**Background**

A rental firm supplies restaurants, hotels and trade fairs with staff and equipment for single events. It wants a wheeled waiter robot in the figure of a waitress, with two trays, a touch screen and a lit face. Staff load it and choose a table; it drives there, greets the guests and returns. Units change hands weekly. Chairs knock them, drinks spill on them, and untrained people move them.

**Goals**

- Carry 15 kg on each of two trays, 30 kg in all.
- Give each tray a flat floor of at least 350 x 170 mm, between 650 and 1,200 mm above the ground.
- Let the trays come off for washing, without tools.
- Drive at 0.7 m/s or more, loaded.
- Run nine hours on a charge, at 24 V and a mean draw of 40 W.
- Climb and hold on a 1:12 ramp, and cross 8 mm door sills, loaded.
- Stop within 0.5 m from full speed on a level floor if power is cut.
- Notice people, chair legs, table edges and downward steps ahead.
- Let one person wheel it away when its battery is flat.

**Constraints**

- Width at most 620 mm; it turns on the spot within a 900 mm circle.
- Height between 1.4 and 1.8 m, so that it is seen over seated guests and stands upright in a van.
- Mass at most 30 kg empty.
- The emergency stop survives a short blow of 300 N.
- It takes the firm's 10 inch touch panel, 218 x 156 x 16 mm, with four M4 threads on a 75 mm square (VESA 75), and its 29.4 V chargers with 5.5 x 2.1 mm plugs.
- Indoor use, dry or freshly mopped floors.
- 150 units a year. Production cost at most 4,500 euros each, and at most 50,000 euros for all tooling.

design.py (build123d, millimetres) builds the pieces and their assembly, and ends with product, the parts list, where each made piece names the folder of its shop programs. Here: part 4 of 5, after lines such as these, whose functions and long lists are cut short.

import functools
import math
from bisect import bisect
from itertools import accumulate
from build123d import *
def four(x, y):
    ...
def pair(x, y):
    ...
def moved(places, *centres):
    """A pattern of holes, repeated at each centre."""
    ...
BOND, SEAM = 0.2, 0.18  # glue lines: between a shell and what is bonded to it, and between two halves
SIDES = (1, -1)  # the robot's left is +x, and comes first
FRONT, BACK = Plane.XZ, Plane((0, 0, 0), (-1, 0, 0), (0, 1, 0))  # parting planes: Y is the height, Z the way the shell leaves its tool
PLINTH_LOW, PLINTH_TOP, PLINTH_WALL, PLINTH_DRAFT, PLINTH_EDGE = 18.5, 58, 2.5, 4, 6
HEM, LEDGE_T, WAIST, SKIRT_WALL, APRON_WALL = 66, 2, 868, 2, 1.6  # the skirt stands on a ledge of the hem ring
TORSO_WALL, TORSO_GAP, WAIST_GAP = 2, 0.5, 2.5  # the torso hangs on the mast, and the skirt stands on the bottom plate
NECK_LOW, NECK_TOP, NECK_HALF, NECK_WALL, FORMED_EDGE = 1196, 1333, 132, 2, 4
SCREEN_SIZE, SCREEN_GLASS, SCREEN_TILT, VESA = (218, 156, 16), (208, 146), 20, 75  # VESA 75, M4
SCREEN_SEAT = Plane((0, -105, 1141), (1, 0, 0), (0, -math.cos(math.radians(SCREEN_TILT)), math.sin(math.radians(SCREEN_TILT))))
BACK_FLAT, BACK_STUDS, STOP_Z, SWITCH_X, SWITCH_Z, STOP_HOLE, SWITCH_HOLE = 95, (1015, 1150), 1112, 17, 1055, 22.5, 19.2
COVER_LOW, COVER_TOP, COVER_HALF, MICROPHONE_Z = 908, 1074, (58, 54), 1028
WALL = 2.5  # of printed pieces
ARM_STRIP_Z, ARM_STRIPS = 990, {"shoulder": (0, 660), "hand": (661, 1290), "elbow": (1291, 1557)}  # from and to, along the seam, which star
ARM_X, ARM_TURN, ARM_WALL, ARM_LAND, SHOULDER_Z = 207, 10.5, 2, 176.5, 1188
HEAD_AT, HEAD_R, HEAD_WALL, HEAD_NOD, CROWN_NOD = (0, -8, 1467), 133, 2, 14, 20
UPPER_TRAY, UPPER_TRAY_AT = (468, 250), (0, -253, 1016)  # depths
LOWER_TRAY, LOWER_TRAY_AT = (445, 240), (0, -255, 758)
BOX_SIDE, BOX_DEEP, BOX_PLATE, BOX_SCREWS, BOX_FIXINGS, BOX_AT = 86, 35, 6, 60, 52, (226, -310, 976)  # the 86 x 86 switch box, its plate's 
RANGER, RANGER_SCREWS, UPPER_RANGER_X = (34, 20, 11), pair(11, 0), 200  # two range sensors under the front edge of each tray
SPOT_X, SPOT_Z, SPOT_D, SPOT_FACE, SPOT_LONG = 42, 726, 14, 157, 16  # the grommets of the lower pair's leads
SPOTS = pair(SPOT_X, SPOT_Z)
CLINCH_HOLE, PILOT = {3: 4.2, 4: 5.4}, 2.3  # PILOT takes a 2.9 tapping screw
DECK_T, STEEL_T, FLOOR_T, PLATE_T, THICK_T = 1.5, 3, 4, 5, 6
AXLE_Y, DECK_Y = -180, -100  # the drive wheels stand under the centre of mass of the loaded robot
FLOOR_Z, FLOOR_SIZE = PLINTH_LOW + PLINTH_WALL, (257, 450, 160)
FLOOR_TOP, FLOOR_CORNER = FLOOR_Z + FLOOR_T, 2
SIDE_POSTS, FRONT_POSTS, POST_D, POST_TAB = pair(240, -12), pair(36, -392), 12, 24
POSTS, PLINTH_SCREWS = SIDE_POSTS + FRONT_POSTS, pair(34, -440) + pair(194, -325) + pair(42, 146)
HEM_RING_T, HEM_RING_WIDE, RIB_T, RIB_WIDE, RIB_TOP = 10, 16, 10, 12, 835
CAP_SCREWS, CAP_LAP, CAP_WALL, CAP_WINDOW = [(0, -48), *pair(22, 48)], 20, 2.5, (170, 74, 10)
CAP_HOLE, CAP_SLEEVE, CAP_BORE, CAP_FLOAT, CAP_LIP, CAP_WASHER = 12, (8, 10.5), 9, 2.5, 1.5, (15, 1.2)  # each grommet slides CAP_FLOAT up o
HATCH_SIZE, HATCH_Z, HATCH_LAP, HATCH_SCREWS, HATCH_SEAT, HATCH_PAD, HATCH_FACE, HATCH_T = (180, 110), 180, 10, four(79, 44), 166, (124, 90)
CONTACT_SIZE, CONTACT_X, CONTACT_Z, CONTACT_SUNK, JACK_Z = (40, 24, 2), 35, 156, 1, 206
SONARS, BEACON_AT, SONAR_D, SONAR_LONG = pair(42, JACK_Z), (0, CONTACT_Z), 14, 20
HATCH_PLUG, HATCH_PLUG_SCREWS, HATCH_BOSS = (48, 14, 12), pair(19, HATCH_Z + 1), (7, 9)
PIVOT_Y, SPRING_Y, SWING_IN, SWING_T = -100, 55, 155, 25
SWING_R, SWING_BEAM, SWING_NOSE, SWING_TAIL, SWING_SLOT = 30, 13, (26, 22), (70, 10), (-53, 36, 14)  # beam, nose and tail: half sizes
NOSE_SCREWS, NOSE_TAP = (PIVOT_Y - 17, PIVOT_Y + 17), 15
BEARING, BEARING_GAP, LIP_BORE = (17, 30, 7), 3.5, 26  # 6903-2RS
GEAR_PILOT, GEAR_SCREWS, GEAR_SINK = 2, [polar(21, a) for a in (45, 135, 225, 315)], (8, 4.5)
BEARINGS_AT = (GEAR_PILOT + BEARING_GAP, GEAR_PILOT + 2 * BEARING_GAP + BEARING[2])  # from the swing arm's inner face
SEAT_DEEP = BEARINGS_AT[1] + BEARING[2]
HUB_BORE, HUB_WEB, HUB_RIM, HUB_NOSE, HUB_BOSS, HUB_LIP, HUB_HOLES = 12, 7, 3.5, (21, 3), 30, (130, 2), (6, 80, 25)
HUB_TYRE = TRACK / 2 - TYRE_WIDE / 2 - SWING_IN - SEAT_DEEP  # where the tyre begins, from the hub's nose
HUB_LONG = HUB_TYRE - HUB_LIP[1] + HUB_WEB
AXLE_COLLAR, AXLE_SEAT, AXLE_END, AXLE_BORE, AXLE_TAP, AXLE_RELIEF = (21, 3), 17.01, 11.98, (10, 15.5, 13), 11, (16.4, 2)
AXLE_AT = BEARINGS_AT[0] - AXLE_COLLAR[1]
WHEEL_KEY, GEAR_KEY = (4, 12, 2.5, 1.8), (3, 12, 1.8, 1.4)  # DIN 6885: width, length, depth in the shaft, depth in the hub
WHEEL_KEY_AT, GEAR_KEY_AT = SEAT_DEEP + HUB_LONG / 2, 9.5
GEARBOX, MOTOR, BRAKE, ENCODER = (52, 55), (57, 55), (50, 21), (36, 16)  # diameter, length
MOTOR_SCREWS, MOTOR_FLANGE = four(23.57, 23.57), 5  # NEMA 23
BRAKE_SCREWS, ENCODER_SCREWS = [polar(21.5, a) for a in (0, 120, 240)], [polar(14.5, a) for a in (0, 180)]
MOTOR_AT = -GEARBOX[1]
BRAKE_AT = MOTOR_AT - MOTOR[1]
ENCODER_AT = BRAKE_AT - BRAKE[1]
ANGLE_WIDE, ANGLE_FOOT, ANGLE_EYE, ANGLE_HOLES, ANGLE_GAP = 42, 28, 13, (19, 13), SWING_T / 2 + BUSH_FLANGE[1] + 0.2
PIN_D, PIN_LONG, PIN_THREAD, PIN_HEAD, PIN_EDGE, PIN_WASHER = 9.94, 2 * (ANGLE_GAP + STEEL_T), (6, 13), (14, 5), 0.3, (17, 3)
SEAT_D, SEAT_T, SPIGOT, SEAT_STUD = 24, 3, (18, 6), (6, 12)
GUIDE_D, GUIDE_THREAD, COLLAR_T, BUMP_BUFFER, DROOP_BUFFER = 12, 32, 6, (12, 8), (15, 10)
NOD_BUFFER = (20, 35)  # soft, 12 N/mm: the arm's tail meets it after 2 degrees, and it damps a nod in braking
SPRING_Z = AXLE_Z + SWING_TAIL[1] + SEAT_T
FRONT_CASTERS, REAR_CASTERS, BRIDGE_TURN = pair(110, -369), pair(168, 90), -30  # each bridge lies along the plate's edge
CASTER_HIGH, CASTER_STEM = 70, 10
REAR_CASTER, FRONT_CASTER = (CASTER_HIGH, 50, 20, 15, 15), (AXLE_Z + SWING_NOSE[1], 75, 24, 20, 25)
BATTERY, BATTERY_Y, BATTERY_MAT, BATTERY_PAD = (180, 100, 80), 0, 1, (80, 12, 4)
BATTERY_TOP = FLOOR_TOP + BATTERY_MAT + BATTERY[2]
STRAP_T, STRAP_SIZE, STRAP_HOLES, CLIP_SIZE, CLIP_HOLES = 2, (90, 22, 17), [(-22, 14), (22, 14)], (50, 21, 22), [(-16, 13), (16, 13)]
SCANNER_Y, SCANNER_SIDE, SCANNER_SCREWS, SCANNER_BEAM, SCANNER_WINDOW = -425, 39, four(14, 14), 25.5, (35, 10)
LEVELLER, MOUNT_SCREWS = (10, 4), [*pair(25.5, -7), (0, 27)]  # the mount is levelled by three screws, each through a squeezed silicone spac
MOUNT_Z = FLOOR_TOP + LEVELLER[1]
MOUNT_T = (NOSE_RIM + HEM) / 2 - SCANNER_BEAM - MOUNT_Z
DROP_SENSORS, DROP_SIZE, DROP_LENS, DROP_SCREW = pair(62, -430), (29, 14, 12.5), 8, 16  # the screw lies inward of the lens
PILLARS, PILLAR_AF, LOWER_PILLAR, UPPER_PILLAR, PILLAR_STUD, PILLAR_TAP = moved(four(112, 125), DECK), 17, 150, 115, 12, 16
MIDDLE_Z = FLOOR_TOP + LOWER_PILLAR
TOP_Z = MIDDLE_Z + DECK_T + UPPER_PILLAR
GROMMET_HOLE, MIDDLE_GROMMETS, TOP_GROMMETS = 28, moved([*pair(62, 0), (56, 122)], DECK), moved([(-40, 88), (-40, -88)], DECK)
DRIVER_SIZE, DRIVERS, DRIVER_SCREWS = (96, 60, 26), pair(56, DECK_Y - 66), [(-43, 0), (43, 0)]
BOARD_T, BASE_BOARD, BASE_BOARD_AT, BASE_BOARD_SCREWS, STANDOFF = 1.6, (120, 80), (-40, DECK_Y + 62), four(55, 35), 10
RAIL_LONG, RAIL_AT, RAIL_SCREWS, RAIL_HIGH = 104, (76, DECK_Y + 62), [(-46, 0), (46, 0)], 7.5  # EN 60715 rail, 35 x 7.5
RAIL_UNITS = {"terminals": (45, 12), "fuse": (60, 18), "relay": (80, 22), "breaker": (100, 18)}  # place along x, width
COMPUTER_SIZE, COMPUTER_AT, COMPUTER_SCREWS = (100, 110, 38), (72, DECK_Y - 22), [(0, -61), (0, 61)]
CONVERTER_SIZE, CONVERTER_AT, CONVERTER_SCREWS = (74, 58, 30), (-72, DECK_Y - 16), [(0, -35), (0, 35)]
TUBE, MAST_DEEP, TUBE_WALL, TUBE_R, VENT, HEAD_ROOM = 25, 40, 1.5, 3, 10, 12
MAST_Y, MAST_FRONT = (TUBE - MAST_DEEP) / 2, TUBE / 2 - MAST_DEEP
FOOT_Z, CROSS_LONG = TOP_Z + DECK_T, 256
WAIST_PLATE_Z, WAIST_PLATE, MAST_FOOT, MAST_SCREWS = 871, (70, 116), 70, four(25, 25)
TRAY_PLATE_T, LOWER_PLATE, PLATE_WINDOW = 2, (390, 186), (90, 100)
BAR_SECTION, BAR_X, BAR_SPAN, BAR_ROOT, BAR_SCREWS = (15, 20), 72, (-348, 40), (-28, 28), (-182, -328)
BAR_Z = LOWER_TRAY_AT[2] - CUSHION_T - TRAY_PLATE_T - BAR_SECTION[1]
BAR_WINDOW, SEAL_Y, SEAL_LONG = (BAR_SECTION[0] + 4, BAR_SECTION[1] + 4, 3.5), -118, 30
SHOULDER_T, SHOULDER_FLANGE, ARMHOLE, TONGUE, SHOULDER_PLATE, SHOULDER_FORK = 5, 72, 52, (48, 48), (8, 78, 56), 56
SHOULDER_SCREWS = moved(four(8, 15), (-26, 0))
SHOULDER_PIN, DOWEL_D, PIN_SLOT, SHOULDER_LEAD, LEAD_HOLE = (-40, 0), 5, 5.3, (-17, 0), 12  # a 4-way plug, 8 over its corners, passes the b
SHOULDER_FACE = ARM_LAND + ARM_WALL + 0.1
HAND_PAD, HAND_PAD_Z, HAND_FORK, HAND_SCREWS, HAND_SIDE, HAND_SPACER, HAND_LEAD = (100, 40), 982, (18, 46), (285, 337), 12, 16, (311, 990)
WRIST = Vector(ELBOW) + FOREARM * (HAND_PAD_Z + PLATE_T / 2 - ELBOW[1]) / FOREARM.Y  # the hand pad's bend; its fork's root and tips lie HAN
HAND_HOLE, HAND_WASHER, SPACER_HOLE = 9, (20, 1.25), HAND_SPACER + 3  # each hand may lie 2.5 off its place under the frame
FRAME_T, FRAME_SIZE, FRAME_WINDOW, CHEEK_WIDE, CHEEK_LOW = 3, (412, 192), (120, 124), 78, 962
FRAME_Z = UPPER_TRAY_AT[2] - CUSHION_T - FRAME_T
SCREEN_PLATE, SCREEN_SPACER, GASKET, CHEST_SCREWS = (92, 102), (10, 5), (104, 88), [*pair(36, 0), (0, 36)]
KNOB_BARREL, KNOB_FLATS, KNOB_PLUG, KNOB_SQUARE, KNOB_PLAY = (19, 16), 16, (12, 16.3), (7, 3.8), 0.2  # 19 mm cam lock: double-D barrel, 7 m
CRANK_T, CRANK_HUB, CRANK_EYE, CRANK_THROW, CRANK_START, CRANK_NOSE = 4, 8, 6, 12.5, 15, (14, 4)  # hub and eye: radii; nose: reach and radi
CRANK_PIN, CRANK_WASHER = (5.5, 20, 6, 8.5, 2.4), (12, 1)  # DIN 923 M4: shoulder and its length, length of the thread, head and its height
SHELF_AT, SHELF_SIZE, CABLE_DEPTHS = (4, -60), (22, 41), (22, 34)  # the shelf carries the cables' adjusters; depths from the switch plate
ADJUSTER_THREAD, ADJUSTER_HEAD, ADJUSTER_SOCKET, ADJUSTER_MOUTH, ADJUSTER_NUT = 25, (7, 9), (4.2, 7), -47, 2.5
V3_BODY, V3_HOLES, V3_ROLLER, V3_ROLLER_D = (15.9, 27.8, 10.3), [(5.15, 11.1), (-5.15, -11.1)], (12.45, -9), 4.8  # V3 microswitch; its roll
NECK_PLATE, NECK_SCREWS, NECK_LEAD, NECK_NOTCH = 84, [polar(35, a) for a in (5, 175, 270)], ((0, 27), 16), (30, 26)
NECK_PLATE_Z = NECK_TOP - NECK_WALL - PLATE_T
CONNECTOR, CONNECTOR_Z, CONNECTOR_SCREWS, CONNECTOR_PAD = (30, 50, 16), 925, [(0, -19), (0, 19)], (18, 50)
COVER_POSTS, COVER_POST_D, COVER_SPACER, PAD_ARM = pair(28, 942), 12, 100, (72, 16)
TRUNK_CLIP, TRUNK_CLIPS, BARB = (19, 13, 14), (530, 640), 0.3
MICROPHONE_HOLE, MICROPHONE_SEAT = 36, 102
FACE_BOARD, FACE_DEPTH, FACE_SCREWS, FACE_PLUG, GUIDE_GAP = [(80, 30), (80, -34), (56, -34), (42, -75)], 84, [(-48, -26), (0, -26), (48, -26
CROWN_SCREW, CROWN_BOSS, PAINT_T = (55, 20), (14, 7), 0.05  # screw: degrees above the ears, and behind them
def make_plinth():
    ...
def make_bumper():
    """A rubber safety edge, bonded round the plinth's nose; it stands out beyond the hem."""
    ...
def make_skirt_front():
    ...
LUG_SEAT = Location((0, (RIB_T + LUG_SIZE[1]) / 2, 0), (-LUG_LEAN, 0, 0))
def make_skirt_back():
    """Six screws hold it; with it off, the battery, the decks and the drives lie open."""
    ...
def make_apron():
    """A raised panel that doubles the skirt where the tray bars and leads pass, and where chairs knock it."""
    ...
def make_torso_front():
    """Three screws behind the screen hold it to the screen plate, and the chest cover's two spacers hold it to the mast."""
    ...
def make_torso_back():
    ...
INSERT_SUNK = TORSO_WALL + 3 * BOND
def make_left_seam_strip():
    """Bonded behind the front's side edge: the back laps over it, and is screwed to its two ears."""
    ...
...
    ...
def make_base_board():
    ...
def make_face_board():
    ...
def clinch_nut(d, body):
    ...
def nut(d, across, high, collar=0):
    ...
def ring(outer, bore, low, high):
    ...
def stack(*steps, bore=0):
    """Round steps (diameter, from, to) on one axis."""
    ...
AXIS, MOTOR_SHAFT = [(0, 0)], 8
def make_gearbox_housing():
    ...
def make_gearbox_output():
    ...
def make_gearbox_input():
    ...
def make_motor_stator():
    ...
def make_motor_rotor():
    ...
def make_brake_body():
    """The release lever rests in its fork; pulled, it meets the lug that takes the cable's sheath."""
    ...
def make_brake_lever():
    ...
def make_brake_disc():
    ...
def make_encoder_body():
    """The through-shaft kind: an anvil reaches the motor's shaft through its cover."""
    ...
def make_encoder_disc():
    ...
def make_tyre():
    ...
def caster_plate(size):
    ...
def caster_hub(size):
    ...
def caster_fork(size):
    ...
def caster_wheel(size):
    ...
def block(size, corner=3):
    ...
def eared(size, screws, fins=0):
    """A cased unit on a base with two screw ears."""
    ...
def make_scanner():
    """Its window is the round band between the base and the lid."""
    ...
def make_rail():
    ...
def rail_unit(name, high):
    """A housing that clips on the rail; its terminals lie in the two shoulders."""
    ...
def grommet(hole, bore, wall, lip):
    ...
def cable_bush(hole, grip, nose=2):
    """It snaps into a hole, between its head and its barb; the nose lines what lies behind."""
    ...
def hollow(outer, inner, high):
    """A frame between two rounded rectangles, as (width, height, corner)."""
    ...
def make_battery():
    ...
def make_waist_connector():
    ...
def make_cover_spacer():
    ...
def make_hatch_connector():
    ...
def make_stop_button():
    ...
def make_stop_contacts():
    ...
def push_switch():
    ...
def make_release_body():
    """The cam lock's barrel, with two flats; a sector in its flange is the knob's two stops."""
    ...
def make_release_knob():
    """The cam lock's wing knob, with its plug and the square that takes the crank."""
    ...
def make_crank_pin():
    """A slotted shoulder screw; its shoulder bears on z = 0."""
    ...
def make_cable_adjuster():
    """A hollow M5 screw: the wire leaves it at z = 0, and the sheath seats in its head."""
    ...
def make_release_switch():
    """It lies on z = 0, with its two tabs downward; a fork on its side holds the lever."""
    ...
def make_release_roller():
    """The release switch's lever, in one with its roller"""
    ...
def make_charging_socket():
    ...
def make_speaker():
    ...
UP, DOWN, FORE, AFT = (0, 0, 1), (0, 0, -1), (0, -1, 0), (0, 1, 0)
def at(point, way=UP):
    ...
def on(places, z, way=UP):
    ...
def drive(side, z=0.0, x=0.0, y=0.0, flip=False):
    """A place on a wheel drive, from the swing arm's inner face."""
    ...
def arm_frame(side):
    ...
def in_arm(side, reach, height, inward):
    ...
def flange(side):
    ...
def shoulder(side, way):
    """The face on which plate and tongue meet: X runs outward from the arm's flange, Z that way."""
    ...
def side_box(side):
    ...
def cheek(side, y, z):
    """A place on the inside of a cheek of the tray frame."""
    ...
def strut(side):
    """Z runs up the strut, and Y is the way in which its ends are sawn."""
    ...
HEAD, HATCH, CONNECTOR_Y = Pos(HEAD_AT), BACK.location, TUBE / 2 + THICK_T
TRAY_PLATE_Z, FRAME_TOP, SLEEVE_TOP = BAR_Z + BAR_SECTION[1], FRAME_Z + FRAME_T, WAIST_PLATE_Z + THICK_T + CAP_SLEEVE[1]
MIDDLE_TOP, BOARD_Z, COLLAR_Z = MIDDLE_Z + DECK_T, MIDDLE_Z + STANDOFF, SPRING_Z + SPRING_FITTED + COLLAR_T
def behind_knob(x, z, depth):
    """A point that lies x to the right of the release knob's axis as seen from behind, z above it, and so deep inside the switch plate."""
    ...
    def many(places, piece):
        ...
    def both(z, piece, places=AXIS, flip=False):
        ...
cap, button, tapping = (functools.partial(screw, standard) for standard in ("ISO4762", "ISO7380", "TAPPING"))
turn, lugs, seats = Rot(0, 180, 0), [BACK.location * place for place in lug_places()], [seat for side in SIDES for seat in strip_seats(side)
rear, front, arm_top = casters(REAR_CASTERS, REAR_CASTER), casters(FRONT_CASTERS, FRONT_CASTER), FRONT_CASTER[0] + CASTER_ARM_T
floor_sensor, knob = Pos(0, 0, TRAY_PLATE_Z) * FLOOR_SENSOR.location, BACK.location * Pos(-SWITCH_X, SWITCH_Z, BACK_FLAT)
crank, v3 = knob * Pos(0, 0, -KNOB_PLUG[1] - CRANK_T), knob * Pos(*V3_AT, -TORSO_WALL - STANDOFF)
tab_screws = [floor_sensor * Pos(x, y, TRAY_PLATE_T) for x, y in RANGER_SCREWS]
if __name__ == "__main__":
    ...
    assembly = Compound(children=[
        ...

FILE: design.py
        *many([Pos(0, 0, FRONT_CASTER[0]), Pos(0, 0, arm_top) * turn], make_caster_arm()),  # Caster arm
        *many(on([(side * x, y) for side in SIDES for x, y in ARM_BOLTS], arm_top), cap(6, 20)),  # Arm screw
        *many(front, caster_plate(FRONT_CASTER)),  # Front caster plate
        *many(front, caster_fork(FRONT_CASTER)),  # Front caster fork
        *many([place * at(caster_hub(FRONT_CASTER), (1, 0, 0)) for place in front], caster_wheel(FRONT_CASTER)),  # Front caster wheel
        *many(on(REAR_CASTERS, CASTER_HIGH + STEEL_T) + on(FRONT_CASTERS, arm_top), nut(10, 16, 8.4, 3)),  # Caster nut

        *both(0, make_swing_arm()),  # Swing arm
        *many([drive(side, z, PIVOT_Y, 0, z > 0) for side in SIDES for z in (0, SWING_T)], make_pivot_bush()),  # Pivot bush
        *many([Pos(x, AXLE_Y + PIVOT_Y, FLOOR_TOP) * Rot(0, 0, 180 * (way < 0)) for x, way in ANGLE_PLACES], make_pivot_angle()),  # Pivot angle
        *many(on(ANGLE_SCREWS, FLOOR_TOP + STEEL_T), button(4, 8)),  # Angle screw
        *both(SWING_T / 2 + ANGLE_GAP + STEEL_T, make_pivot_pin(), [(PIVOT_Y, 0)], True),  # Pivot pin
        *both(SWING_T / 2 - ANGLE_GAP - STEEL_T, ring(PIN_WASHER[0], 6.4, 0, PIN_WASHER[1]), [(PIVOT_Y, 0)], True),  # Pivot washer
        *both(SWING_T / 2 - ANGLE_GAP - STEEL_T - PIN_WASHER[1], nut(6, 10, 5.2, 1.8), [(PIVOT_Y, 0)], True),  # Pivot nut
        *both(AXLE_AT, make_axle()),  # Axle
        *many([drive(side, z) for side in SIDES for z in BEARINGS_AT], ring(21.2, BEARING[0], 0, BEARING[2])),  # Bearing inner ring
        *many([drive(side, z) for side in SIDES for z in BEARINGS_AT], ring(BEARING[1], 21.7, 0, BEARING[2])),  # Bearing outer ring
        *both(BEARINGS_AT[1] - BEARING_GAP, make_inner_spacer()),  # Inner spacer
        *many([drive(side, z - BEARING_GAP) for side in SIDES for z in BEARINGS_AT], make_outer_spacer()),  # Outer spacer
        *both(0, key_room(WHEEL_KEY, HUB_BORE, WHEEL_KEY_AT)),  # Wheel key
        *both(SEAT_DEEP, make_wheel_hub()),  # Wheel hub
        *both(SEAT_DEEP + HUB_TYRE, make_tyre()),  # Tyre
        *both(SEAT_DEEP + HUB_LONG, make_end_washer()),  # End washer
        *both(SEAT_DEEP + HUB_LONG + STEEL_T, cap(4, 12)),  # End screw
        *both(0, make_gearbox_housing()),  # Gearbox housing
        *both(0, make_gearbox_output()),  # Gearbox output
        *both(0, make_gearbox_input()),  # Gearbox input
        *both(0, key_room(GEAR_KEY, AXLE_BORE[0], GEAR_KEY_AT)),  # Gearbox key
        *both(SWING_T - GEAR_SINK[1], cap(4, 30), GEAR_SCREWS),  # Gearbox screw
        *both(MOTOR_AT, make_motor_stator()),  # Motor stator
        *both(MOTOR_AT, make_motor_rotor()),  # Motor rotor
        *both(MOTOR_AT - MOTOR_FLANGE, cap(4, 12), MOTOR_SCREWS, True),  # Motor screw
        *both(BRAKE_AT, make_brake_body()),  # Brake body
        *both(BRAKE_AT, make_brake_disc()),  # Brake disc
        *both(BRAKE_AT, make_brake_lever()),  # Brake lever
        *both(ENCODER_AT, cap(3, 25), BRAKE_SCREWS, True),  # Brake screw
        *both(ENCODER_AT, make_encoder_body()),  # Encoder body
        *both(ENCODER_AT, make_encoder_disc()),  # Encoder disc
        *both(ENCODER_AT - ENCODER[1], cap(3, 20), ENCODER_SCREWS, True),  # Encoder screw
        *many(on(SPRINGS, SPRING_Z - SEAT_T, DOWN), make_spring_seat()),  # Spring seat
        *many(on(SPRINGS, SPRING_Z), make_spring()),  # Spring
        *many(on(SPRINGS, COLLAR_Z, DOWN), make_spring_collar()),  # Spring collar
        *many(on(SPRINGS, COLLAR_Z), nut(12, 18, 6)),  # Collar nut
        *many(on(SPRINGS, GUIDE_Z), make_spring_guide()),  # Spring guide
        *many(on(SPRINGS, MIDDLE_TOP), button(6, 12)),  # Guide screw
        *many(on(SPRINGS, GUIDE_Z, DOWN), stack((BUMP_BUFFER[0], 0, BUMP_BUFFER[1]), (4, -8, 0))),  # Bump buffer
        *many(on(BUFFERS, FLOOR_TOP), stack((DROOP_BUFFER[0], 0, DROOP_BUFFER[1]), (4, -6, 0))),  # Droop buffer
        *many(on(SPRINGS, FLOOR_TOP), stack((NOD_BUFFER[0], 0, NOD_BUFFER[1]), (4, -6, 0))),  # Nod buffer

        Pos(0, BATTERY_Y, FLOOR_TOP) * block((*BATTERY[:2], BATTERY_MAT), 5),  # Battery mat-1
        Pos(0, BATTERY_Y, FLOOR_TOP + BATTERY_MAT) * make_battery(),  # Battery-1
        *many(STRAPS, make_battery_strap()),  # Battery strap
        *many([strap * Pos(0, BATTERY_PAD[1] / 2 + 1 - STRAP_SIZE[2], BATTERY_TOP - FLOOR_TOP) for strap in STRAPS], block(BATTERY_PAD)),  # Battery pad
        *many(CLIPS, make_battery_clip()),  # Battery clip
        *many(on(CLIP_SCREWS, FLOOR_TOP + DECK_T) + on(STRAP_SCREWS, FLOOR_TOP + STRAP_T), button(4, 6)),  # Battery screw
        *many(on(SCANNER_FEET, FLOOR_TOP), ring(LEVELLER[0], 4.2, 0, LEVELLER[1])),  # Levelling spacer
        Pos(0, SCANNER_Y, MOUNT_Z) * make_scanner_mount(),  # Scanner mount-1
        Pos(0, SCANNER_Y, MOUNT_Z + MOUNT_T) * make_scanner(),  # Laser scanner-1
        *many(on(moved(SCANNER_SCREWS, (0, SCANNER_Y)), MOUNT_Z, DOWN), button(3, 8)),  # Scanner screw
        *many(on(SCANNER_FEET, MOUNT_Z + MOUNT_T), button(4, 12)),  # Mount screw
        *many([Pos(x, y, FLOOR_TOP) * Rot(0, 0, 180 * (x < 0)) for x, y in DROP_SENSORS], make_drop_sensor()),  # Drop sensor
        *many(on(DROP_SCREWS, FLOOR_TOP + DROP_SIZE[2]), button(4, 16)),  # Drop screw

        *many([Pos(x, y, FLOOR_TOP) for x, y in PILLARS], make_lower_pillar()),  # Lower pillar
        *many(on(PILLARS, FLOOR_Z, DOWN), button(6, 16)),  # Pillar screw
        Pos(0, 0, MIDDLE_Z) * make_middle_deck(),  # Middle deck-1
        *many([Pos(x, y, TOP_Z) * turn for x, y in PILLARS], make_upper_pillar()),  # Upper pillar
        Pos(0, 0, TOP_Z) * make_top_deck(),  # Top deck-1
        *many(on(MIDDLE_NUTS, MIDDLE_Z, DOWN) + on(TOP_NUTS, TOP_Z, DOWN), clinch_nut(4, 7.9)),  # Clinch nut
        *many(on(STANDOFFS, MIDDLE_Z), ring(CLINCH_HOLE[3], 3, 0, STANDOFF)),  # Standoff
        *many(on(MIDDLE_GROMMETS, MIDDLE_Z) + on(TOP_GROMMETS, TOP_Z), grommet(GROMMET_HOLE, GROMMET_HOLE - 6, DECK_T, 2)),  # Grommet
        *many([Pos(x, y, MIDDLE_TOP) for x, y in DRIVERS], eared(DRIVER_SIZE, DRIVER_SCREWS, 11)),  # Motor driver
        Pos(*BASE_BOARD_AT, BOARD_Z) * make_base_board(),  # Base board-1
        *many(on(STANDOFFS, BOARD_Z + BOARD_T), button(3, 8)),  # Board screw
        Pos(*RAIL_AT, MIDDLE_TOP) * make_rail(),  # Mounting rail-1
        *many(on(moved(RAIL_SCREWS, RAIL_AT), MIDDLE_TOP + 1), button(4, 6)),  # Rail screw
        Pos(RAIL_UNITS["terminals"][0], RAIL_AT[1], MIDDLE_TOP) * rail_unit("terminals", 50),  # Terminal block-1
        Pos(RAIL_UNITS["fuse"][0], RAIL_AT[1], MIDDLE_TOP) * rail_unit("fuse", 60),  # Fuse holder-1
        Pos(RAIL_UNITS["relay"][0], RAIL_AT[1], MIDDLE_TOP) * rail_unit("relay", 64),  # Motor relay-1
        Pos(RAIL_UNITS["breaker"][0], RAIL_AT[1], MIDDLE_TOP) * rail_unit("breaker", 68),  # Circuit breaker-1
        Pos(*COMPUTER_AT, FOOT_Z) * eared(COMPUTER_SIZE, COMPUTER_SCREWS, 15),  # Navigation computer-1
        Pos(*CONVERTER_AT, FOOT_Z) * eared(CONVERTER_SIZE, CONVERTER_SCREWS, 11),  # Converter-1
        *many(on(moved(DRIVER_SCREWS, *DRIVERS), MIDDLE_TOP + 3) + on(TOP_NUTS, FOOT_Z + 3), button(4, 8)),  # Unit screw

        *many([Plane((-CROSS_LONG / 2, y, FOOT_Z + TUBE / 2), AFT, (1, 0, 0)).location for _, y in PILLARS[::2]], make_foot_tube()),  # Foot tube
        Plane((0, SPINE_VENT, FOOT_Z + TUBE / 2), (1, 0, 0), FORE).location * make_foot_spine(),  # Foot spine-1
        Pos(0, MAST_Y, FOOT_Z + TUBE) * make_lower_mast(),  # Lower mast-1
        *many([strut(side) for side in SIDES], make_mast_strut()),  # Mast strut
        Pos(0, 0, BAR_Z - PLATE_T) * make_bar_plate(),  # Bar plate-1
        Pos(0, 0, WAIST_PLATE_Z) * make_waist_plate(),  # Waist plate-1
        *many(on(PILLARS, FOOT_Z + TUBE_WALL), cap(6, 16)),  # Foot screw
        Pos(0, 0, WAIST_PLATE_Z + THICK_T) * make_mast_foot(),  # Mast foot-1
        Pos(0, MAST_Y, UPPER_MAST_Z) * make_upper_mast(),  # Upper mast-1
        *many(on(MAST_SCREWS, UPPER_MAST_Z), cap(6, 12)),  # Mast screw
        *many([Plane((side * TUBE / 2, 0, SHOULDER_Z), AFT, (side, 0, 0)).location for side in SIDES], make_shoulder_bar()),  # Shoulder bar
        *many([shoulder(side, FORE) for side in SIDES], make_shoulder_plate()),  # Shoulder plate
        *many([shoulder(side, AFT) * Pos(*SHOULDER_PIN, -SHOULDER_T) for side in SIDES], rod(DOWEL_D, 2 * SHOULDER_T)),  # Shoulder pin
        Plane((0, MAST_FRONT, SCREEN_BACK.origin.Z), (1, 0, 0), FORE).location * make_screen_stub(),  # Screen stub-1
        SCREEN_BACK.location * make_screen_plate(),  # Screen plate-1
        *many([at((0, TUBE / 2, z), AFT) for z in BACK_STUDS], make_back_stud()),  # Back stud
        Pos(0, 0, NECK_PLATE_Z) * make_neck_plate(),  # Neck plate-1
        BACK.location * Pos(0, CONNECTOR_Z, TUBE / 2) * make_connector_pad(),  # Connector pad-1
        BACK.location * Pos(0, CONNECTOR_Z, CONNECTOR_Y) * make_waist_connector(),  # Waist connector-1
        *many([at((0, CONNECTOR_Y + CONNECTOR[2], CONNECTOR_Z + z), AFT) for _, z in CONNECTOR_SCREWS], cap(3, 20)),  # Connector screw
        *many([Pos(0, (TUBE + TRUNK_CLIP[1]) / 2, z) for z in TRUNK_CLIPS], hollow((*TRUNK_CLIP[:2], 2), (16, 9.5, 2), TRUNK_CLIP[2])),  # Trunk clip

        Pos(0, 0, PLINTH_TOP) * turn * make_plinth(),  # Plinth-1
        *many(on(PLINTH_SCREWS, PLINTH_LOW, DOWN), button(4, 8)),  # Plinth screw
        make_bumper(),  # Bumper-1
        FRONT.location * make_skirt_front(),  # Skirt front-1
        BACK.location * make_skirt_back(),  # Skirt back-1
        FRONT.location * make_apron(),  # Apron-1
        Pos(0, 0, HEM) * make_hem_ring(),  # Hem ring-1

        *many([plane.offset(-RIB_T / 2).location for plane in (FRONT, BACK)], make_skirt_rib()),  # Skirt rib
        *many(lugs, make_skirt_lug()),  # Skirt lug
        *many([lug * LUG_SEAT for lug in lugs], ring(5, 4, -6, 0)),  # Skirt insert
        *many([lug * LUG_SEAT * Pos(0, 0, SKIRT_WALL + 1.5 * BOND) for lug in lugs], button(4, 8)),  # Skirt screw
        *many(on(POSTS, FLOOR_TOP), make_skirt_post()),  # Skirt post
        *many(on(POSTS, HEM + HEM_RING_T), button(5, 20)),  # Hem screw
        *many(on(SIDE_POSTS, PLINTH_LOW, DOWN) + on(FRONT_POSTS, FLOOR_Z, DOWN), button(5, 16)),  # Post screw
        make_waist_cap(),  # Waist cap-1
        *many(on(CAP_SCREWS, CAP_TOP - CAP_WALL), grommet(CAP_HOLE, CAP_BORE, CAP_WALL, CAP_LIP)),  # Waist grommet
        *many(on(CAP_SCREWS, SLEEVE_TOP), ring(CAP_SLEEVE[0], 5.3, -CAP_SLEEVE[1], 0)),  # Waist sleeve
        *many(on(CAP_SCREWS, SLEEVE_TOP), ring(CAP_WASHER[0], 5.3, 0, CAP_WASHER[1])),  # Waist washer
        *many(on(CAP_SCREWS, SLEEVE_TOP + CAP_WASHER[1]), button(5, 16)),  # Waist screw
        *many([FRONT.location * Pos(x, z, SPOT_FACE) for x, z in SPOTS], ring(SPOT_D, 3, -SPOT_LONG, 0)),  # Lead grommet
        HATCH * make_hatch_frame(),  # Hatch frame-1
        *many([HATCH * Pos(x, z, HATCH_SEAT) for x, z in HATCH_HOLES], ring(5, 4, -6, 0)),  # Hatch insert
        HATCH * make_hatch(),  # Hatch-1
        *many([HATCH * Pos(x, z, HATCH_SEAT + 4) for x, z in HATCH_HOLES], button(4, 10)),  # Hatch screw
        *many([HATCH * Pos(side * CONTACT_X, CONTACT_Z, HATCH_FACE - CONTACT_SUNK) for side in SIDES], make_dock_contact()),  # Dock contact
        *many([HATCH * Pos(side * CONTACT_X, CONTACT_Z, HATCH_FACE - CONTACT_SUNK + CONTACT_SIZE[2]) * turn for side in SIDES], stack((4, 0, 10))),  # Contact stud
        *many([HATCH * Pos(side * CONTACT_X, CONTACT_Z, HATCH_FACE - HATCH_T) * turn for side in SIDES], nut(4, 7, 3.2)),  # Contact nut
        HATCH * Pos(0, JACK_Z, HATCH_FACE) * make_charging_socket(),  # Charging socket-1
        HATCH * Pos(0, JACK_Z, HATCH_FACE - HATCH_T) * turn * nut(8, 13, 4),  # Socket nut-1
        *many([HATCH * Pos(x, z, HATCH_FACE) for x, z in SONARS], stack((SONAR_D, -SONAR_LONG, 0))),  # Ultrasonic sensor
        HATCH * Pos(*BEACON_AT, HATCH_FACE) * stack((SONAR_D, -SONAR_LONG, 0)),  # Beacon receiver-1
        HATCH * Pos(0, HATCH_PLUG_SCREWS[0][1], HATCH_PLUG_AT) * turn * make_hatch_connector(),  # Hatch connector-1
        *many([HATCH * Pos(x, z, HATCH_PLUG_AT - HATCH_PLUG[2]) * turn for x, z in HATCH_PLUG_SCREWS], tapping(2.9, 19)),  # Plug screw

        *many([Pos(side * BAR_X, 0, BAR_Z) for side in SIDES], make_tray_bar()),  # Tray bar
        *many(on(BAR_HOLES, BAR_Z + BAR_SECTION[1]), cap(6, 25)),  # Bar screw
        *many([FRONT.location * Pos(x, z, -SEAL_Y) for x, z in pair(BAR_X, BAR_Z + BAR_SECTION[1] / 2)], hollow(BAR_WINDOW, (*BAR_SECTION, 1), SEAL_LONG)),  # Bar seal
        Pos(0, 0, TRAY_PLATE_Z) * make_tray_plate(),  # Tray plate-1
        *many(on(PLATE_HOLES, TRAY_PLATE_Z + TRAY_PLATE_T), button(4, 12)),  # Plate screw
        Pos(0, 0, TRAY_PLATE_Z + TRAY_PLATE_T) * make_lower_cushion(),  # Lower cushion-1
        Pos(LOWER_TRAY_AT) * make_lower_tray(),  # Lower tray-1

        FRONT.location * make_torso_front(),  # Torso front-1
        BACK.location * make_torso_back(),  # Torso back-1
        make_left_seam_strip(),  # Left seam strip-1
        make_right_seam_strip(),  # Right seam strip-1
        *many([seat.offset(-INSERT_SUNK).location for seat in seats], ring(5, 4, -6, 0)),  # Seam insert
        *many([seat.location for seat in seats], button(4, 8)),  # Seam screw
        *many([SCREEN_SEAT.location * Pos(x, y) for x, y in CHEST_SCREWS], button(4, 6)),  # Chest screw
        *many([at((0, BACK_FLAT, z), AFT) for z in BACK_STUDS], button(5, 16)),  # Back screw
        FRONT.location * make_chest_cover(),  # Chest cover-1
        *many([at((x, -COVER_BOSS, z), AFT) for x, z in COVER_POSTS], ring(5, 4, -6, 0)),  # Cover insert
        *many([at((x, -COVER_BOSS, z), AFT) for x, z in COVER_POSTS], make_cover_spacer()),  # Cover spacer
        *many([at((x, CONNECTOR_Y, z), AFT) for x, z in COVER_POSTS], button(4, 12)),  # Cover screw
        at((0, -MICROPHONE_SEAT, MICROPHONE_Z), AFT) * stack((28, 0, 6)),  # Microphone-1
        *many([SCREEN_BACK.location * Pos(x, y, STEEL_T) for x, y in four(VESA / 2, VESA / 2)], ring(SCREEN_SPACER[0], 4.3, 0, SCREEN_SPACER[1])),  # Screen spacer
        SCREEN_SEAT.location * hollow((GASKET[0], GASKET[0], 14), (GASKET[1], GASKET[1], 6), SCREEN_SPACER[1] - TORSO_WALL),  # Screen gasket-1
        SCREEN_CASE.location * make_screen_case(),  # Screen case-1
        SCREEN_CASE.location * make_screen_glass(),  # Screen glass-1
        *many([SCREEN_BACK.location * Pos(x, y) * turn for x, y in four(VESA / 2, VESA / 2)], cap(4, 16)),  # Screen screw
        BACK.location * Pos(0, STOP_Z, BACK_FLAT) * make_stop_button(),  # Stop button-1
        BACK.location * Pos(0, SWITCH_PLATE_Z, SWITCH_PLATE_Y) * make_switch_plate(),  # Switch plate-1
        BACK.location * Pos(0, STOP_Z, SWITCH_PLATE_Y) * make_stop_contacts(),  # Stop contacts-1
        BACK.location * Pos(SWITCH_X, SWITCH_Z, BACK_FLAT) * push_switch(),  # Main switch-1
        knob * make_release_body(),  # Release body-1
        knob * make_release_knob(),  # Release knob-1
        *many([BACK.location * Pos(x, z, SWITCH_PLATE_Y) * turn for x, z in pair(SWITCH_X, SWITCH_Z)], nut(19, 22, 3)),  # Switch nut
        crank * make_release_crank(),  # Release crank-1
        crank * Pos(CRANK_PIN_AT) * turn * make_crank_pin(),  # Crank pin-1
        crank * turn * ring(CRANK_WASHER[0], 4.3, 0, CRANK_WASHER[1]),  # Crank washer-1
        crank * Pos(0, 0, -CRANK_WASHER[1]) * turn * button(4, 8),  # Crank screw-1
        *many([v3 * Pos(x, y, STANDOFF) * turn for x, y in V3_HOLES], ring(CLINCH_HOLE[3], 3, 0, STANDOFF)),  # Release standoff
        v3 * make_release_switch(),  # Release switch-1
        v3 * make_release_roller(),  # Release roller-1
        *many([v3 * Pos(x, y, -V3_BODY[2]) * turn for x, y in V3_HOLES], button(3, 16)),  # Release screw
        *many([Pos(behind_knob(SHELF_AT[0], ADJUSTER_MOUTH, depth)) for depth in CABLE_DEPTHS], make_cable_adjuster()),  # Cable adjuster
        *many([at(behind_knob(SHELF_AT[0], SHELF_AT[1] + way * STEEL_T / 2, depth), (0, 0, way)) for depth in CABLE_DEPTHS for way in SIDES], nut(5, 8, ADJUSTER_NUT)),  # Adjuster nut
        make_neck(),  # Neck-1
        make_bow_tie(),  # Bow tie-1

        *many([arm_frame(side).location for side in SIDES], make_arm_tube()),  # Arm tube
        *many([flange(side) for side in SIDES], make_shoulder_flange()),  # Shoulder flange
        *many([shoulder(side, AFT) for side in SIDES], make_shoulder_tongue()),  # Shoulder tongue
        *many([shoulder(side, AFT) * Pos(x, z, SHOULDER_T) for side in SIDES for x, z in SHOULDER_SCREWS], cap(5, 10)),  # Shoulder screw
        *many([at((side * SHOULDER_FACE, SHOULDER_LEAD[0], SHOULDER_Z), (-side, 0, 0)) for side in SIDES], cable_bush(LEAD_HOLE, STEEL_T)),  # Shoulder bush
        *many([Plane(in_arm(side, WRIST.X, WRIST.Y, 0), arm_frame(side).x_dir, UP).location for side in SIDES], make_hand_pad()),  # Hand pad
        arm_frame(1).location * make_left_arm_inner(),  # Left arm inner-1
        arm_frame(1).location * turn * make_left_arm_outer(),  # Left arm outer-1
        arm_frame(-1).location * turn * make_right_arm_inner(),  # Right arm inner-1
        arm_frame(-1).location * make_right_arm_outer(),  # Right arm outer-1
        arm_frame(1).location * make_left_shoulder_strip(),  # Left shoulder strip-1
        arm_frame(1).location * make_left_elbow_strip(),  # Left elbow strip-1
        arm_frame(1).location * make_left_hand_strip(),  # Left hand strip-1
        arm_frame(-1).location * turn * make_right_shoulder_strip(),  # Right shoulder strip-1
        arm_frame(-1).location * turn * make_right_elbow_strip(),  # Right elbow strip-1
        arm_frame(-1).location * turn * make_right_hand_strip(),  # Right hand strip-1
        *many(on(HAND_HOLES, HAND_PAD_Z + PLATE_T), make_hand_spacer()),  # Hand spacer
        Pos(0, 0, FRAME_Z) * make_tray_frame(),  # Tray frame-1
        *many(on(HAND_HOLES, FRAME_TOP), ring(HAND_WASHER[0], 4.3, 0, HAND_WASHER[1])),  # Hand washer
        *many(on(HAND_HOLES, FRAME_TOP + HAND_WASHER[1]), button(4, 30)),  # Hand screw
        Pos(0, 0, FRAME_TOP) * make_upper_cushion(),  # Upper cushion-1
        Pos(UPPER_TRAY_AT) * make_upper_tray(),  # Upper tray-1
        *many(on(UPPER_PEGS, UPPER_TRAY_AT[2], DOWN) + on(LOWER_PEGS, LOWER_TRAY_AT[2], DOWN), make_tray_peg()),  # Tray peg
        *many([Pos(x, y, z) for places, z in ((UPPER_RANGERS, FRAME_Z), (LOWER_RANGERS, TRAY_PLATE_Z)) for x, y in places] + [floor_sensor], make_range_sensor()),  # Range sensor
        *many(on(moved(RANGER_SCREWS, *UPPER_RANGERS), FRAME_TOP) + on(moved(RANGER_SCREWS, *LOWER_RANGERS), TRAY_PLATE_Z + TRAY_PLATE_T) + tab_screws, button(3, 8)),  # Sensor screw
        *many([side_box(side) for side in SIDES], make_side_box()),  # Side box
        *many([cheek(side, BOX_AT[1], HAND_LEAD[1]) for side in SIDES], cable_bush(LEAD_HOLE, FRAME_T)),  # Cheek bush
        *many([cheek(side, y, z) for side in SIDES for y, z in CHEEK_HOLES], clinch_nut(4, 7.9)),  # Cheek nut
        *many([side_box(side) * Pos(x, y, WALL) for side in SIDES for x, y in pair(BOX_FIXINGS / 2, 0)], button(4, 8)),  # Box screw
        *many([side_box(side) * Pos(0, 0, BOX_DEEP) for side in SIDES], make_touch_switch()),  # Touch switch
        *many([side_box(side) * Pos(x, y, BOX_DEEP + BOX_PLATE / 2) for side in SIDES for x, y in BOX_PILLARS], button(4, 12)),  # Switch screw

        HEAD * CHIN.location * make_chin(),  # Chin-1
        *many(on(NECK_SCREWS, NECK_TOP + HEAD_WALL), button(5, 12)),  # Neck screw
        Pos(*NECK_LEAD[0], NECK_TOP + HEAD_WALL) * cable_bush(NECK_LEAD[1], NECK_TOP + HEAD_WALL - NECK_PLATE_Z),  # Neck bush-1
        HEAD * FACE.location * make_head_front(),  # Head front-1
        HEAD * NAPE.location * make_head_back(),  # Head back-1
        *many([HEAD * plane.location for plane in (FACE, NAPE)], make_head_strip()),  # Head strip
        HEAD * FRONT.offset(FACE_DEPTH).location * make_face_board(),  # Face board-1
        HEAD * FRONT.location * make_light_guide(),  # Light guide-1
        *many([HEAD * FRONT.location * Pos(x, z, FACE_DEPTH) * turn for x, z in FACE_SCREWS], tapping(2.9, 9.5)),  # Face screw
        HEAD * FRONT.location * make_visor(),  # Visor-1
        *many([HEAD * ear_plane(side).location for side in SIDES], make_ear_pod()),  # Ear pod
        *many([HEAD * ear_plane(side).offset(SPEAKER_SEAT).location for side in SIDES], make_speaker()),  # Speaker
        HEAD * CROWN.location * make_crown(),  # Crown-1
        *many([HEAD * crown_screw(side).offset(VISOR_R - HEAD_R).location for side in SIDES], make_crown_boss()),  # Crown boss
        *many([HEAD * crown_screw(side).offset(VISOR_R - HEAD_R - 0.05).location for side in SIDES], ring(4, 3, -4, 0)),  # Crown insert
        *many([HEAD * crown_screw(side).offset(PAINT_T).location for side in SIDES], button(3, 8)),  # Crown screw
    ])

    def copies(name, first=1, last=None):
        return [f"{name}-{k}" for k in range(first, (last or first) + 1)]

    def share(name, k, each=1):
        """The copies that belong to side or corner k."""
        return copies(name, (k - 1) * each + 1, k * each)

    def put(names, way=None, travel=40):
        step = {"put": [names] if isinstance(names, str) else names}
        return {**step, "from": [round(v, 4) for v in way], "travel": travel} if way else step

    def group(name, *steps):
        return {"group": name, "steps": list(steps)}

    def made(material, finish, *names):
        return {name: {"folder": name.lower().replace(" ", "_"), "material": material, "finish": finish} for name in names}

    def bought(what, finish, grams, material="steel", **more):
        return {"bought": what, "finish": finish, "material": material, "grams": grams, **more}

    def thread(d, start, end, places=AXIS, male=False, pitch=None):
        return [{"male": male, "d": d, "pitch": pitch or PITCH[d], "from": [x, y, start], "to": [x, y, end]} for x, y in places]

    WHITE, RED, BLACK, ZINC = "#f0f0ee paint", "#a81408 paint", "dark grey paint", "zinc steel"
    STEEL, SHEET_ALU, ALU = "mild steel S235", "aluminium 5052-H32", "aluminium 6061-T6"
    GEARING, BLDC = "planetary gearbox 52 mm, 30:1, 12 N m", "brushless motor 57 mm, 24 V 60 W, 3000 rpm, 0.19 N m, with Hall sensors"
    HOLDING, COUNTING, SWIVEL = "spring-applied brake 24 V 6 W, 0.1 N m, with hand release lever", "incremental encoder 5 V, 1000 lines", "swivel caster 50 mm with M10 stem, ball race, 40 kg"
    LARGE_SWIVEL, RELEASE = "swivel caster 75 mm with M10 stem, ball race, 50 kg", "quarter-turn cam lock 19 x 16 with wing knob, stops and detents, 7 mm square drive"
    PANEL, STOP = "10 inch touch panel computer 12 V 8 W with amplifier, VESA 75", "emergency stop button 22 mm, normally closed, 24 V 6 A"
    V3 = "V3 microswitch with short sprung roller lever, normally open, 24 V 5 A"
    pieces = {
        **made("ABS", WHITE, "Plinth", "Skirt front", "Skirt back", "Left arm inner", "Left arm outer", "Right arm inner", "Right arm outer", "Neck",
               "Head front", "Head back"),
        **made("ABS", RED, "Apron", "Torso front", "Torso back", "Chin", "Crown"),
        **made("ABS", "#a81408 plastic", "Waist cap"),
        **made("ABS", "#d6d6d2 plastic", "Upper tray", "Lower tray", "Tray peg", "Hem ring", "Skirt rib"),
        **made("foam", "grey foam", "Upper cushion", "Lower cushion"),
        **made("acrylic", "#14146e plastic", "Visor"),
        **made("resin", "#38b4ff plastic", "Light guide"),
        **made("PA12", WHITE, "Chest cover", "Ear pod", "Hatch"),
        **made("PA12", RED, "Bow tie"),
        **made("PA12", "grey plastic", "Hatch frame", "Scanner mount", "Skirt lug", "Left seam strip", "Right seam strip", "Crown boss", "Head strip",
               *(f"{side} {part} strip" for side in ("Left", "Right") for part in ARM_STRIPS)),
        **made(STEEL, BLACK, "Bottom plate", "Foot tube", "Foot spine", "Lower mast", "Mast strut", "Bar plate", "Waist plate", "Mast foot", "Upper mast", "Shoulder bar",
               "Shoulder plate", "Screen stub", "Screen plate", "Back stud", "Neck plate", "Arm tube", "Shoulder flange", "Shoulder tongue", "Hand pad", "Connector pad"),
        **made(STEEL, ZINC, "Caster bridge", "Pivot angle", "End washer", "Release crank"),
        **made(SHEET_ALU, "aluminium", "Middle deck", "Top deck", "Battery strap", "Battery clip", "Tray frame", "Tray plate", "Switch plate", "Caster arm"),
        **made(ALU, "aluminium", "Swing arm", "Wheel hub", "Lower pillar", "Upper pillar", "Skirt post", "Spring collar", "Spring seat", "Hand spacer", "Tray bar"),
        **made("steel C45", "blackened steel", "Axle", "Pivot pin"),
        **made("free-cutting steel 11SMnPb30", "blackened steel", "Inner spacer", "Outer spacer", "Spring guide"),
        **made("phosphor bronze", "bronze", "Pivot bush"),
        **made("spring steel", "blackened steel", "Spring"),
        **made("brass C260", "nickel", "Dock contact"),
        **made("FR4", "green plastic", "Base board", "Face board"),
        "Caster plate": bought(SWIVEL, ZINC, 70, threads=thread(CASTER_STEM, REAR_CASTER[4], 0, male=True)),
        "Caster fork": bought(SWIVEL, ZINC, 50), "Caster wheel": bought(SWIVEL, "grey rubber", 40, "polyurethane"),
        "Front caster plate": bought(LARGE_SWIVEL, ZINC, 76, threads=thread(CASTER_STEM, FRONT_CASTER[4], 0, male=True)),
        "Front caster fork": bought(LARGE_SWIVEL, ZINC, 70), "Front caster wheel": bought(LARGE_SWIVEL, "grey rubber", 85, "polyurethane"),
        "Tyre": bought("polyurethane tyre 150 x 32, 80 Shore A", "dark grey rubber", 185, "polyurethane"),
        "Gearbox housing": bought(GEARING, "blackened steel", 380, threads=thread(4, 0, -12, GEAR_SCREWS) + thread(4, MOTOR_AT, MOTOR_AT + 10, MOTOR_SCREWS)),
        "Gearbox output": bought(GEARING, "steel", 140), "Gearbox input": bought(GEARING, "steel", 45),
        "Motor stator": bought(BLDC, "black paint", 380, threads=thread(3, -MOTOR[1], 6 - MOTOR[1], BRAKE_SCREWS)), "Motor rotor": bought(BLDC, "steel", 160),
        "Brake body": bought(HOLDING, ZINC, 170, threads=thread(3, -BRAKE[1], 6 - BRAKE[1], ENCODER_SCREWS)), "Brake disc": bought(HOLDING, "steel", 20),
        "Brake lever": bought(HOLDING, ZINC, 7),
        "Encoder body": bought(COUNTING, "black plastic", 18, "PC"), "Encoder disc": bought(COUNTING, "aluminium", 3, "aluminium"),
        "Wheel key": bought("DIN 6885 parallel key 4x4x12", "steel", 1.4), "Gearbox key": bought("DIN 6885 parallel key 3x3x12", "steel", 0.8),
        "Bump buffer": bought("rubber buffer 12 x 8 with M4 stud", "black rubber", 3, "rubber", threads=thread(4, 0, -8, male=True)),
        "Droop buffer": bought("rubber buffer 15 x 10 with M4 stud", "black rubber", 5, "rubber", threads=thread(4, 0, -6, male=True)),
        "Nod buffer": bought("soft cellular rubber buffer 20 x 35 with M4 stud", "yellow rubber", 9, "rubber", threads=thread(4, 0, -6, male=True)),
        "Levelling spacer": bought("silicone levelling spacer 10 x 4.2 x 5", "black rubber", 0.4, "silicone"),  # squeezed to 4
        "Bumper": bought("rubber safety edge 24 x 22, 480 long, normally closed, 5 V", "#e2e2de plastic", 120, "rubber"),
        "Drop sensor": bought("infrared drop sensor, 10 to 60 mm, 5 V", "black plastic", 5, "ABS"),
        "Battery": bought("lithium polymer battery pack 24 V 15 Ah in an ABS case, with XT60 socket, protection board and thermistor", "black plastic", 2500, "ABS"),
        "Battery mat": bought("self-adhesive insulating mat 180 x 100 x 1", "black rubber", 20, "rubber"),
        "Neck bush": bought("snap-in cable bush for a 16 mm hole", "black plastic", 1, "PA6"), "Shoulder bush": bought("short snap-in cable bush for a 12 mm hole", "black plastic", 0.4, "PA6"),
        "Cheek bush": bought("short snap-in cable bush for a 12 mm hole", "black plastic", 0.4, "PA6"),
        "Battery pad": bought("self-adhesive foam pad 80 x 12 x 6", "black foam", 0.6, "foam"),  # squeezed to 4
        "Screen gasket": bought("self-adhesive foam gasket 104 x 104 x 4", "black foam", 1.2, "foam"),  # squeezed to 3
        "Bar seal": bought("self-adhesive closed-cell foam tape 30 x 3", "grey foam", 0.7, "foam"),  # wound once round the bar, and squeezed to 2
        "Screen spacer": bought("spacer sleeve 10 x 4.3 x 5", ZINC, 2.5), "Waist sleeve": bought("spacer sleeve 8 x 5.3 x 10.5", ZINC, 2.3),
        "Pivot washer": bought("DIN 7349 thick washer 6.4 x 17 x 3", ZINC, 4.6), "Waist washer": bought("ISO 7093 large washer 5.3 x 15 x 1.2", ZINC, 1.5),
        "Hand washer": bought("penny washer 4.3 x 20 x 1.25", "stainless steel", 2.9),
        "Cover spacer": bought("hexagon spacer M4 x 100, male and female", "aluminium", 11, "aluminium", threads=thread(4, 0, -6, male=True) + thread(4, COVER_SPACER, COVER_SPACER - 9)),
        "Waist grommet": bought("rubber grommet for a 12 mm hole", "black rubber", 0.8, "rubber"),
        "Lead grommet": bought("rubber sealing plug for a 3 mm lead in a 14 mm hole", "#a81408 plastic", 2.6, "rubber"),
        "Side box": bought("surface switch box 86 x 86 x 35", "#f0f0ee plastic", 50, "ABS", threads=thread(4, BOX_DEEP, BOX_DEEP - 12, BOX_PILLARS)),
        "Trunk clip": bought("self-adhesive cable clip for a bundle of 16 x 9", "black plastic", 1.5, "PA6"),
        "Laser scanner": bought("2D time-of-flight laser scanner 39 x 39, 12 m, USB 5 V 1 W", "black plastic", 47, "PC", threads=thread(3, 0, 6, SCANNER_SCREWS)),
        "Grommet": bought("rubber grommet for a 28 mm hole", "black rubber", 2, "rubber"),
        "Motor driver": bought("brushless motor driver 24 V, 8 A, with encoder input and stall output", "black paint", 150, "aluminium"),
        "Mounting rail": bought("EN 60715 rail 35 x 7.5", ZINC, 35),
        "Terminal block": bought("rail terminal block for 0 V, 32 A", "blue plastic", 25, "PA6"),
        "Fuse holder": bought("rail fuse holder with 20 A fuse", "white plastic", 55, "PA6"),
        "Motor relay": bought("rail relay, coil 24 V 1 W, contact 25 A", "grey plastic", 80, "PA6"),
        "Circuit breaker": bought("DC circuit breaker 16 A", "white plastic", 100, "PA6"),
        "Navigation computer": bought("fanless navigation computer 12 V 10 W with inertial sensor, Wi-Fi, 4G and Bluetooth", "aluminium", 380, "aluminium"),
        "Converter": bought("DC converter 24 V to 12 V, 5 A", "aluminium", 140, "aluminium"),
        "Waist connector": bought("keyed 24-way plug and socket block, 5 A", "green plastic", 30, "PA6"),
        "Hatch connector": bought("keyed 12-way plug and socket block, 5 A", "green plastic", 12, "PA6"),
        "Range sensor": bought("time-of-flight range sensor, 60 x 45 degrees in 8 x 8 zones, 0.02 to 3.5 m, I2C, 5 V", "#b4b4b0 plastic", 9, "ABS", threads=thread(3, 0, -8, RANGER_SCREWS)),
        "Ultrasonic sensor": bought("ultrasonic sensor 14 mm, 5 V, 0.03 to 3 m", WHITE, 8, "ABS"),
        "Beacon receiver": bought("infrared receiver 14 mm for the dock's beacon, left and right channel, 5 V", "black plastic", 4, "ABS"),
        "Microphone": bought("microphone module 28 mm", "black plastic", 5, "ABS"),
        "Speaker": bought("loudspeaker 50 mm, 4 ohm 3 W", "black paint", 45),
        "Screen case": bought(PANEL, "aluminium", 480, "aluminium", threads=thread(4, 0, 9, four(VESA / 2, VESA / 2))),
        "Screen glass": bought(PANEL, "#343436 plastic", 190, "glass"),
        "Stop button": bought(STOP, "red plastic", 25, "PA6", threads=thread(22, 0, -20, male=True, pitch=1.5)),
        "Stop contacts": bought("contact block with M22 collar for the stop button, 24 V 6 A", "yellow plastic", 25, "PA6", threads=thread(22, 0, -20, pitch=1.5)),
        "Main switch": bought("latching push switch 19 mm, 24 V 5 A", "stainless steel", 22, threads=thread(19, 0, -16, male=True, pitch=1)),
        "Release body": bought(RELEASE, "stainless steel", 26, threads=thread(19, 0, -KNOB_BARREL[1], male=True, pitch=1)),
        "Release knob": bought(RELEASE, "black plastic", 20, "zinc", threads=thread(4, -KNOB_PLUG[1] - KNOB_SQUARE[1], 10 - KNOB_PLUG[1] - KNOB_SQUARE[1])),
        "Crank pin": bought("DIN 923 shoulder screw M4 x 20", ZINC, 5.3, threads=thread(4, 0, -CRANK_PIN[2], male=True)),
        "Crank washer": bought("ISO 7093 large washer 4.3 x 12 x 1", ZINC, 0.8),
        "Release switch": bought(V3, "black plastic", 6.2, "PA6"), "Release roller": bought(V3, "stainless steel", 0.8),
        "Cable adjuster": bought("Bowden cable adjuster M5 x 25", ZINC, 5, threads=thread(5, 0, -ADJUSTER_THREAD, male=True)),
        "Switch nut": bought("panel nut M19x1", "stainless steel", 3, threads=thread(19, 0, 3, pitch=1)),
        "Touch switch": bought("glass touch switch 86 x 86, 5 V", "#202028 plastic", 75, "glass"),

        **{name: {"bought": size} for size, names in {
            "BEARING 6903": ["Bearing inner ring", "Bearing outer ring"], "ISO7380 M3x8": ["Board screw", "Sensor screw", "Crown screw", "Scanner screw"],
            "ISO7380 M4x6": ["Battery screw", "Rail screw", "Chest screw"], "ISO7380 M4x10": ["Hatch screw"], "ISO7380 M4x16": ["Drop screw"], "ISO7380 M4x30": ["Hand screw"],
            "ISO7380 M4x8": ["Unit screw", "Bridge screw", "Angle screw", "Plinth screw", "Skirt screw", "Seam screw", "Box screw", "Crank screw"], "ISO7380 M3x16": ["Release screw"],
            "ISO7380 M4x12": ["Mount screw", "Plate screw", "Cover screw", "Switch screw"], "ISO7380 M5x12": ["Neck screw"],
            "ISO7380 M5x16": ["Post screw", "Back screw", "Waist screw"], "ISO7380 M5x20": ["Hem screw"], "ISO7380 M6x12": ["Guide screw"], "ISO7380 M6x16": ["Pillar screw"],
            "ISO4762 M3x20": ["Encoder screw", "Connector screw"], "ISO4762 M3x25": ["Brake screw"],
            "ISO4762 M4x12": ["End screw", "Motor screw"], "ISO4762 M4x16": ["Screen screw"], "ISO4762 M4x30": ["Gearbox screw"], "ISO4762 M5x10": ["Shoulder screw"],
            "ISO4762 M6x12": ["Mast screw"], "ISO4762 M6x20": ["Arm screw"], "ISO4762 M6x25": ["Bar screw"], "ISO4762 M6x16": ["Foot screw"], "TAPPING 2.9x9.5": ["Face screw"], "TAPPING 2.9x19": ["Plug screw"],
            "ISO7040 M6": ["Pivot nut"], "ISO7040 M10": ["Caster nut"], "ISO4035 M12": ["Collar nut"], "ISO4035 M5": ["Adjuster nut"],
            "ISO4035 M8x1": ["Socket nut"], "ISO4032 M4": ["Contact nut"], "ISO2338 5x10": ["Shoulder pin"], "CLINCH M4": ["Clinch nut", "Cheek nut"],
            "STANDOFF M3x10": ["Standoff", "Release standoff"], "STUD M4x10": ["Contact stud"], "INSERT M3x4": ["Crown insert"], "INSERT M4x6": ["Hatch insert", "Skirt insert", "Seam insert", "Cover insert"],
            "JACK 5.5x2.1": ["Charging socket"]}.items() for name in names}}
    pieces["Lower pillar"]["threads"] = thread(6, LOWER_PILLAR, LOWER_PILLAR - PILLAR_TAP) + thread(6, 0, PILLAR_TAP)
    pieces["Upper pillar"]["threads"] = thread(6, UPPER_PILLAR + PILLAR_STUD, UPPER_PILLAR, male=True) + thread(6, 0, PILLAR_TAP)
    pieces["Spring guide"]["threads"] = thread(12, GUIDE_LONG, GUIDE_LONG - GUIDE_THREAD, male=True) + thread(4, 0, GUIDE_TAPS[0]) + thread(6, GUIDE_LONG, GUIDE_LONG - GUIDE_TAPS[1])
    pieces["Spring seat"]["threads"] = thread(6, SEAT_STUD[1], 0, male=True)
    pieces["Swing arm"]["threads"] = [{"male": False, "d": 6, "pitch": PITCH[6], "from": [SPRING_Y, SWING_TAIL[1], SWING_T / 2], "to": [SPRING_Y, -SWING_TAIL[1], SWING_T / 2]},
                                      *({"male": False, "d": 6, "pitch": PITCH[6], "from": [x, way * SWING_NOSE[1], SWING_T / 2], "to": [x, way * (SWING_NOSE[1] - NOSE_TAP), SWING_T / 2]}
                                        for x in NOSE_SCREWS for way in SIDES)]
    pieces["Spring collar"]["threads"] = thread(12, 0, COLLAR_T + SPIGOT[1])
    pieces["Release crank"]["threads"] = thread(4, 0, CRANK_T, [CRANK_PIN_AT])

    HANDS = [(1, 1, "left"), (2, -1, "right")]
    bodies, joints, joins = {"chassis": []}, [], []
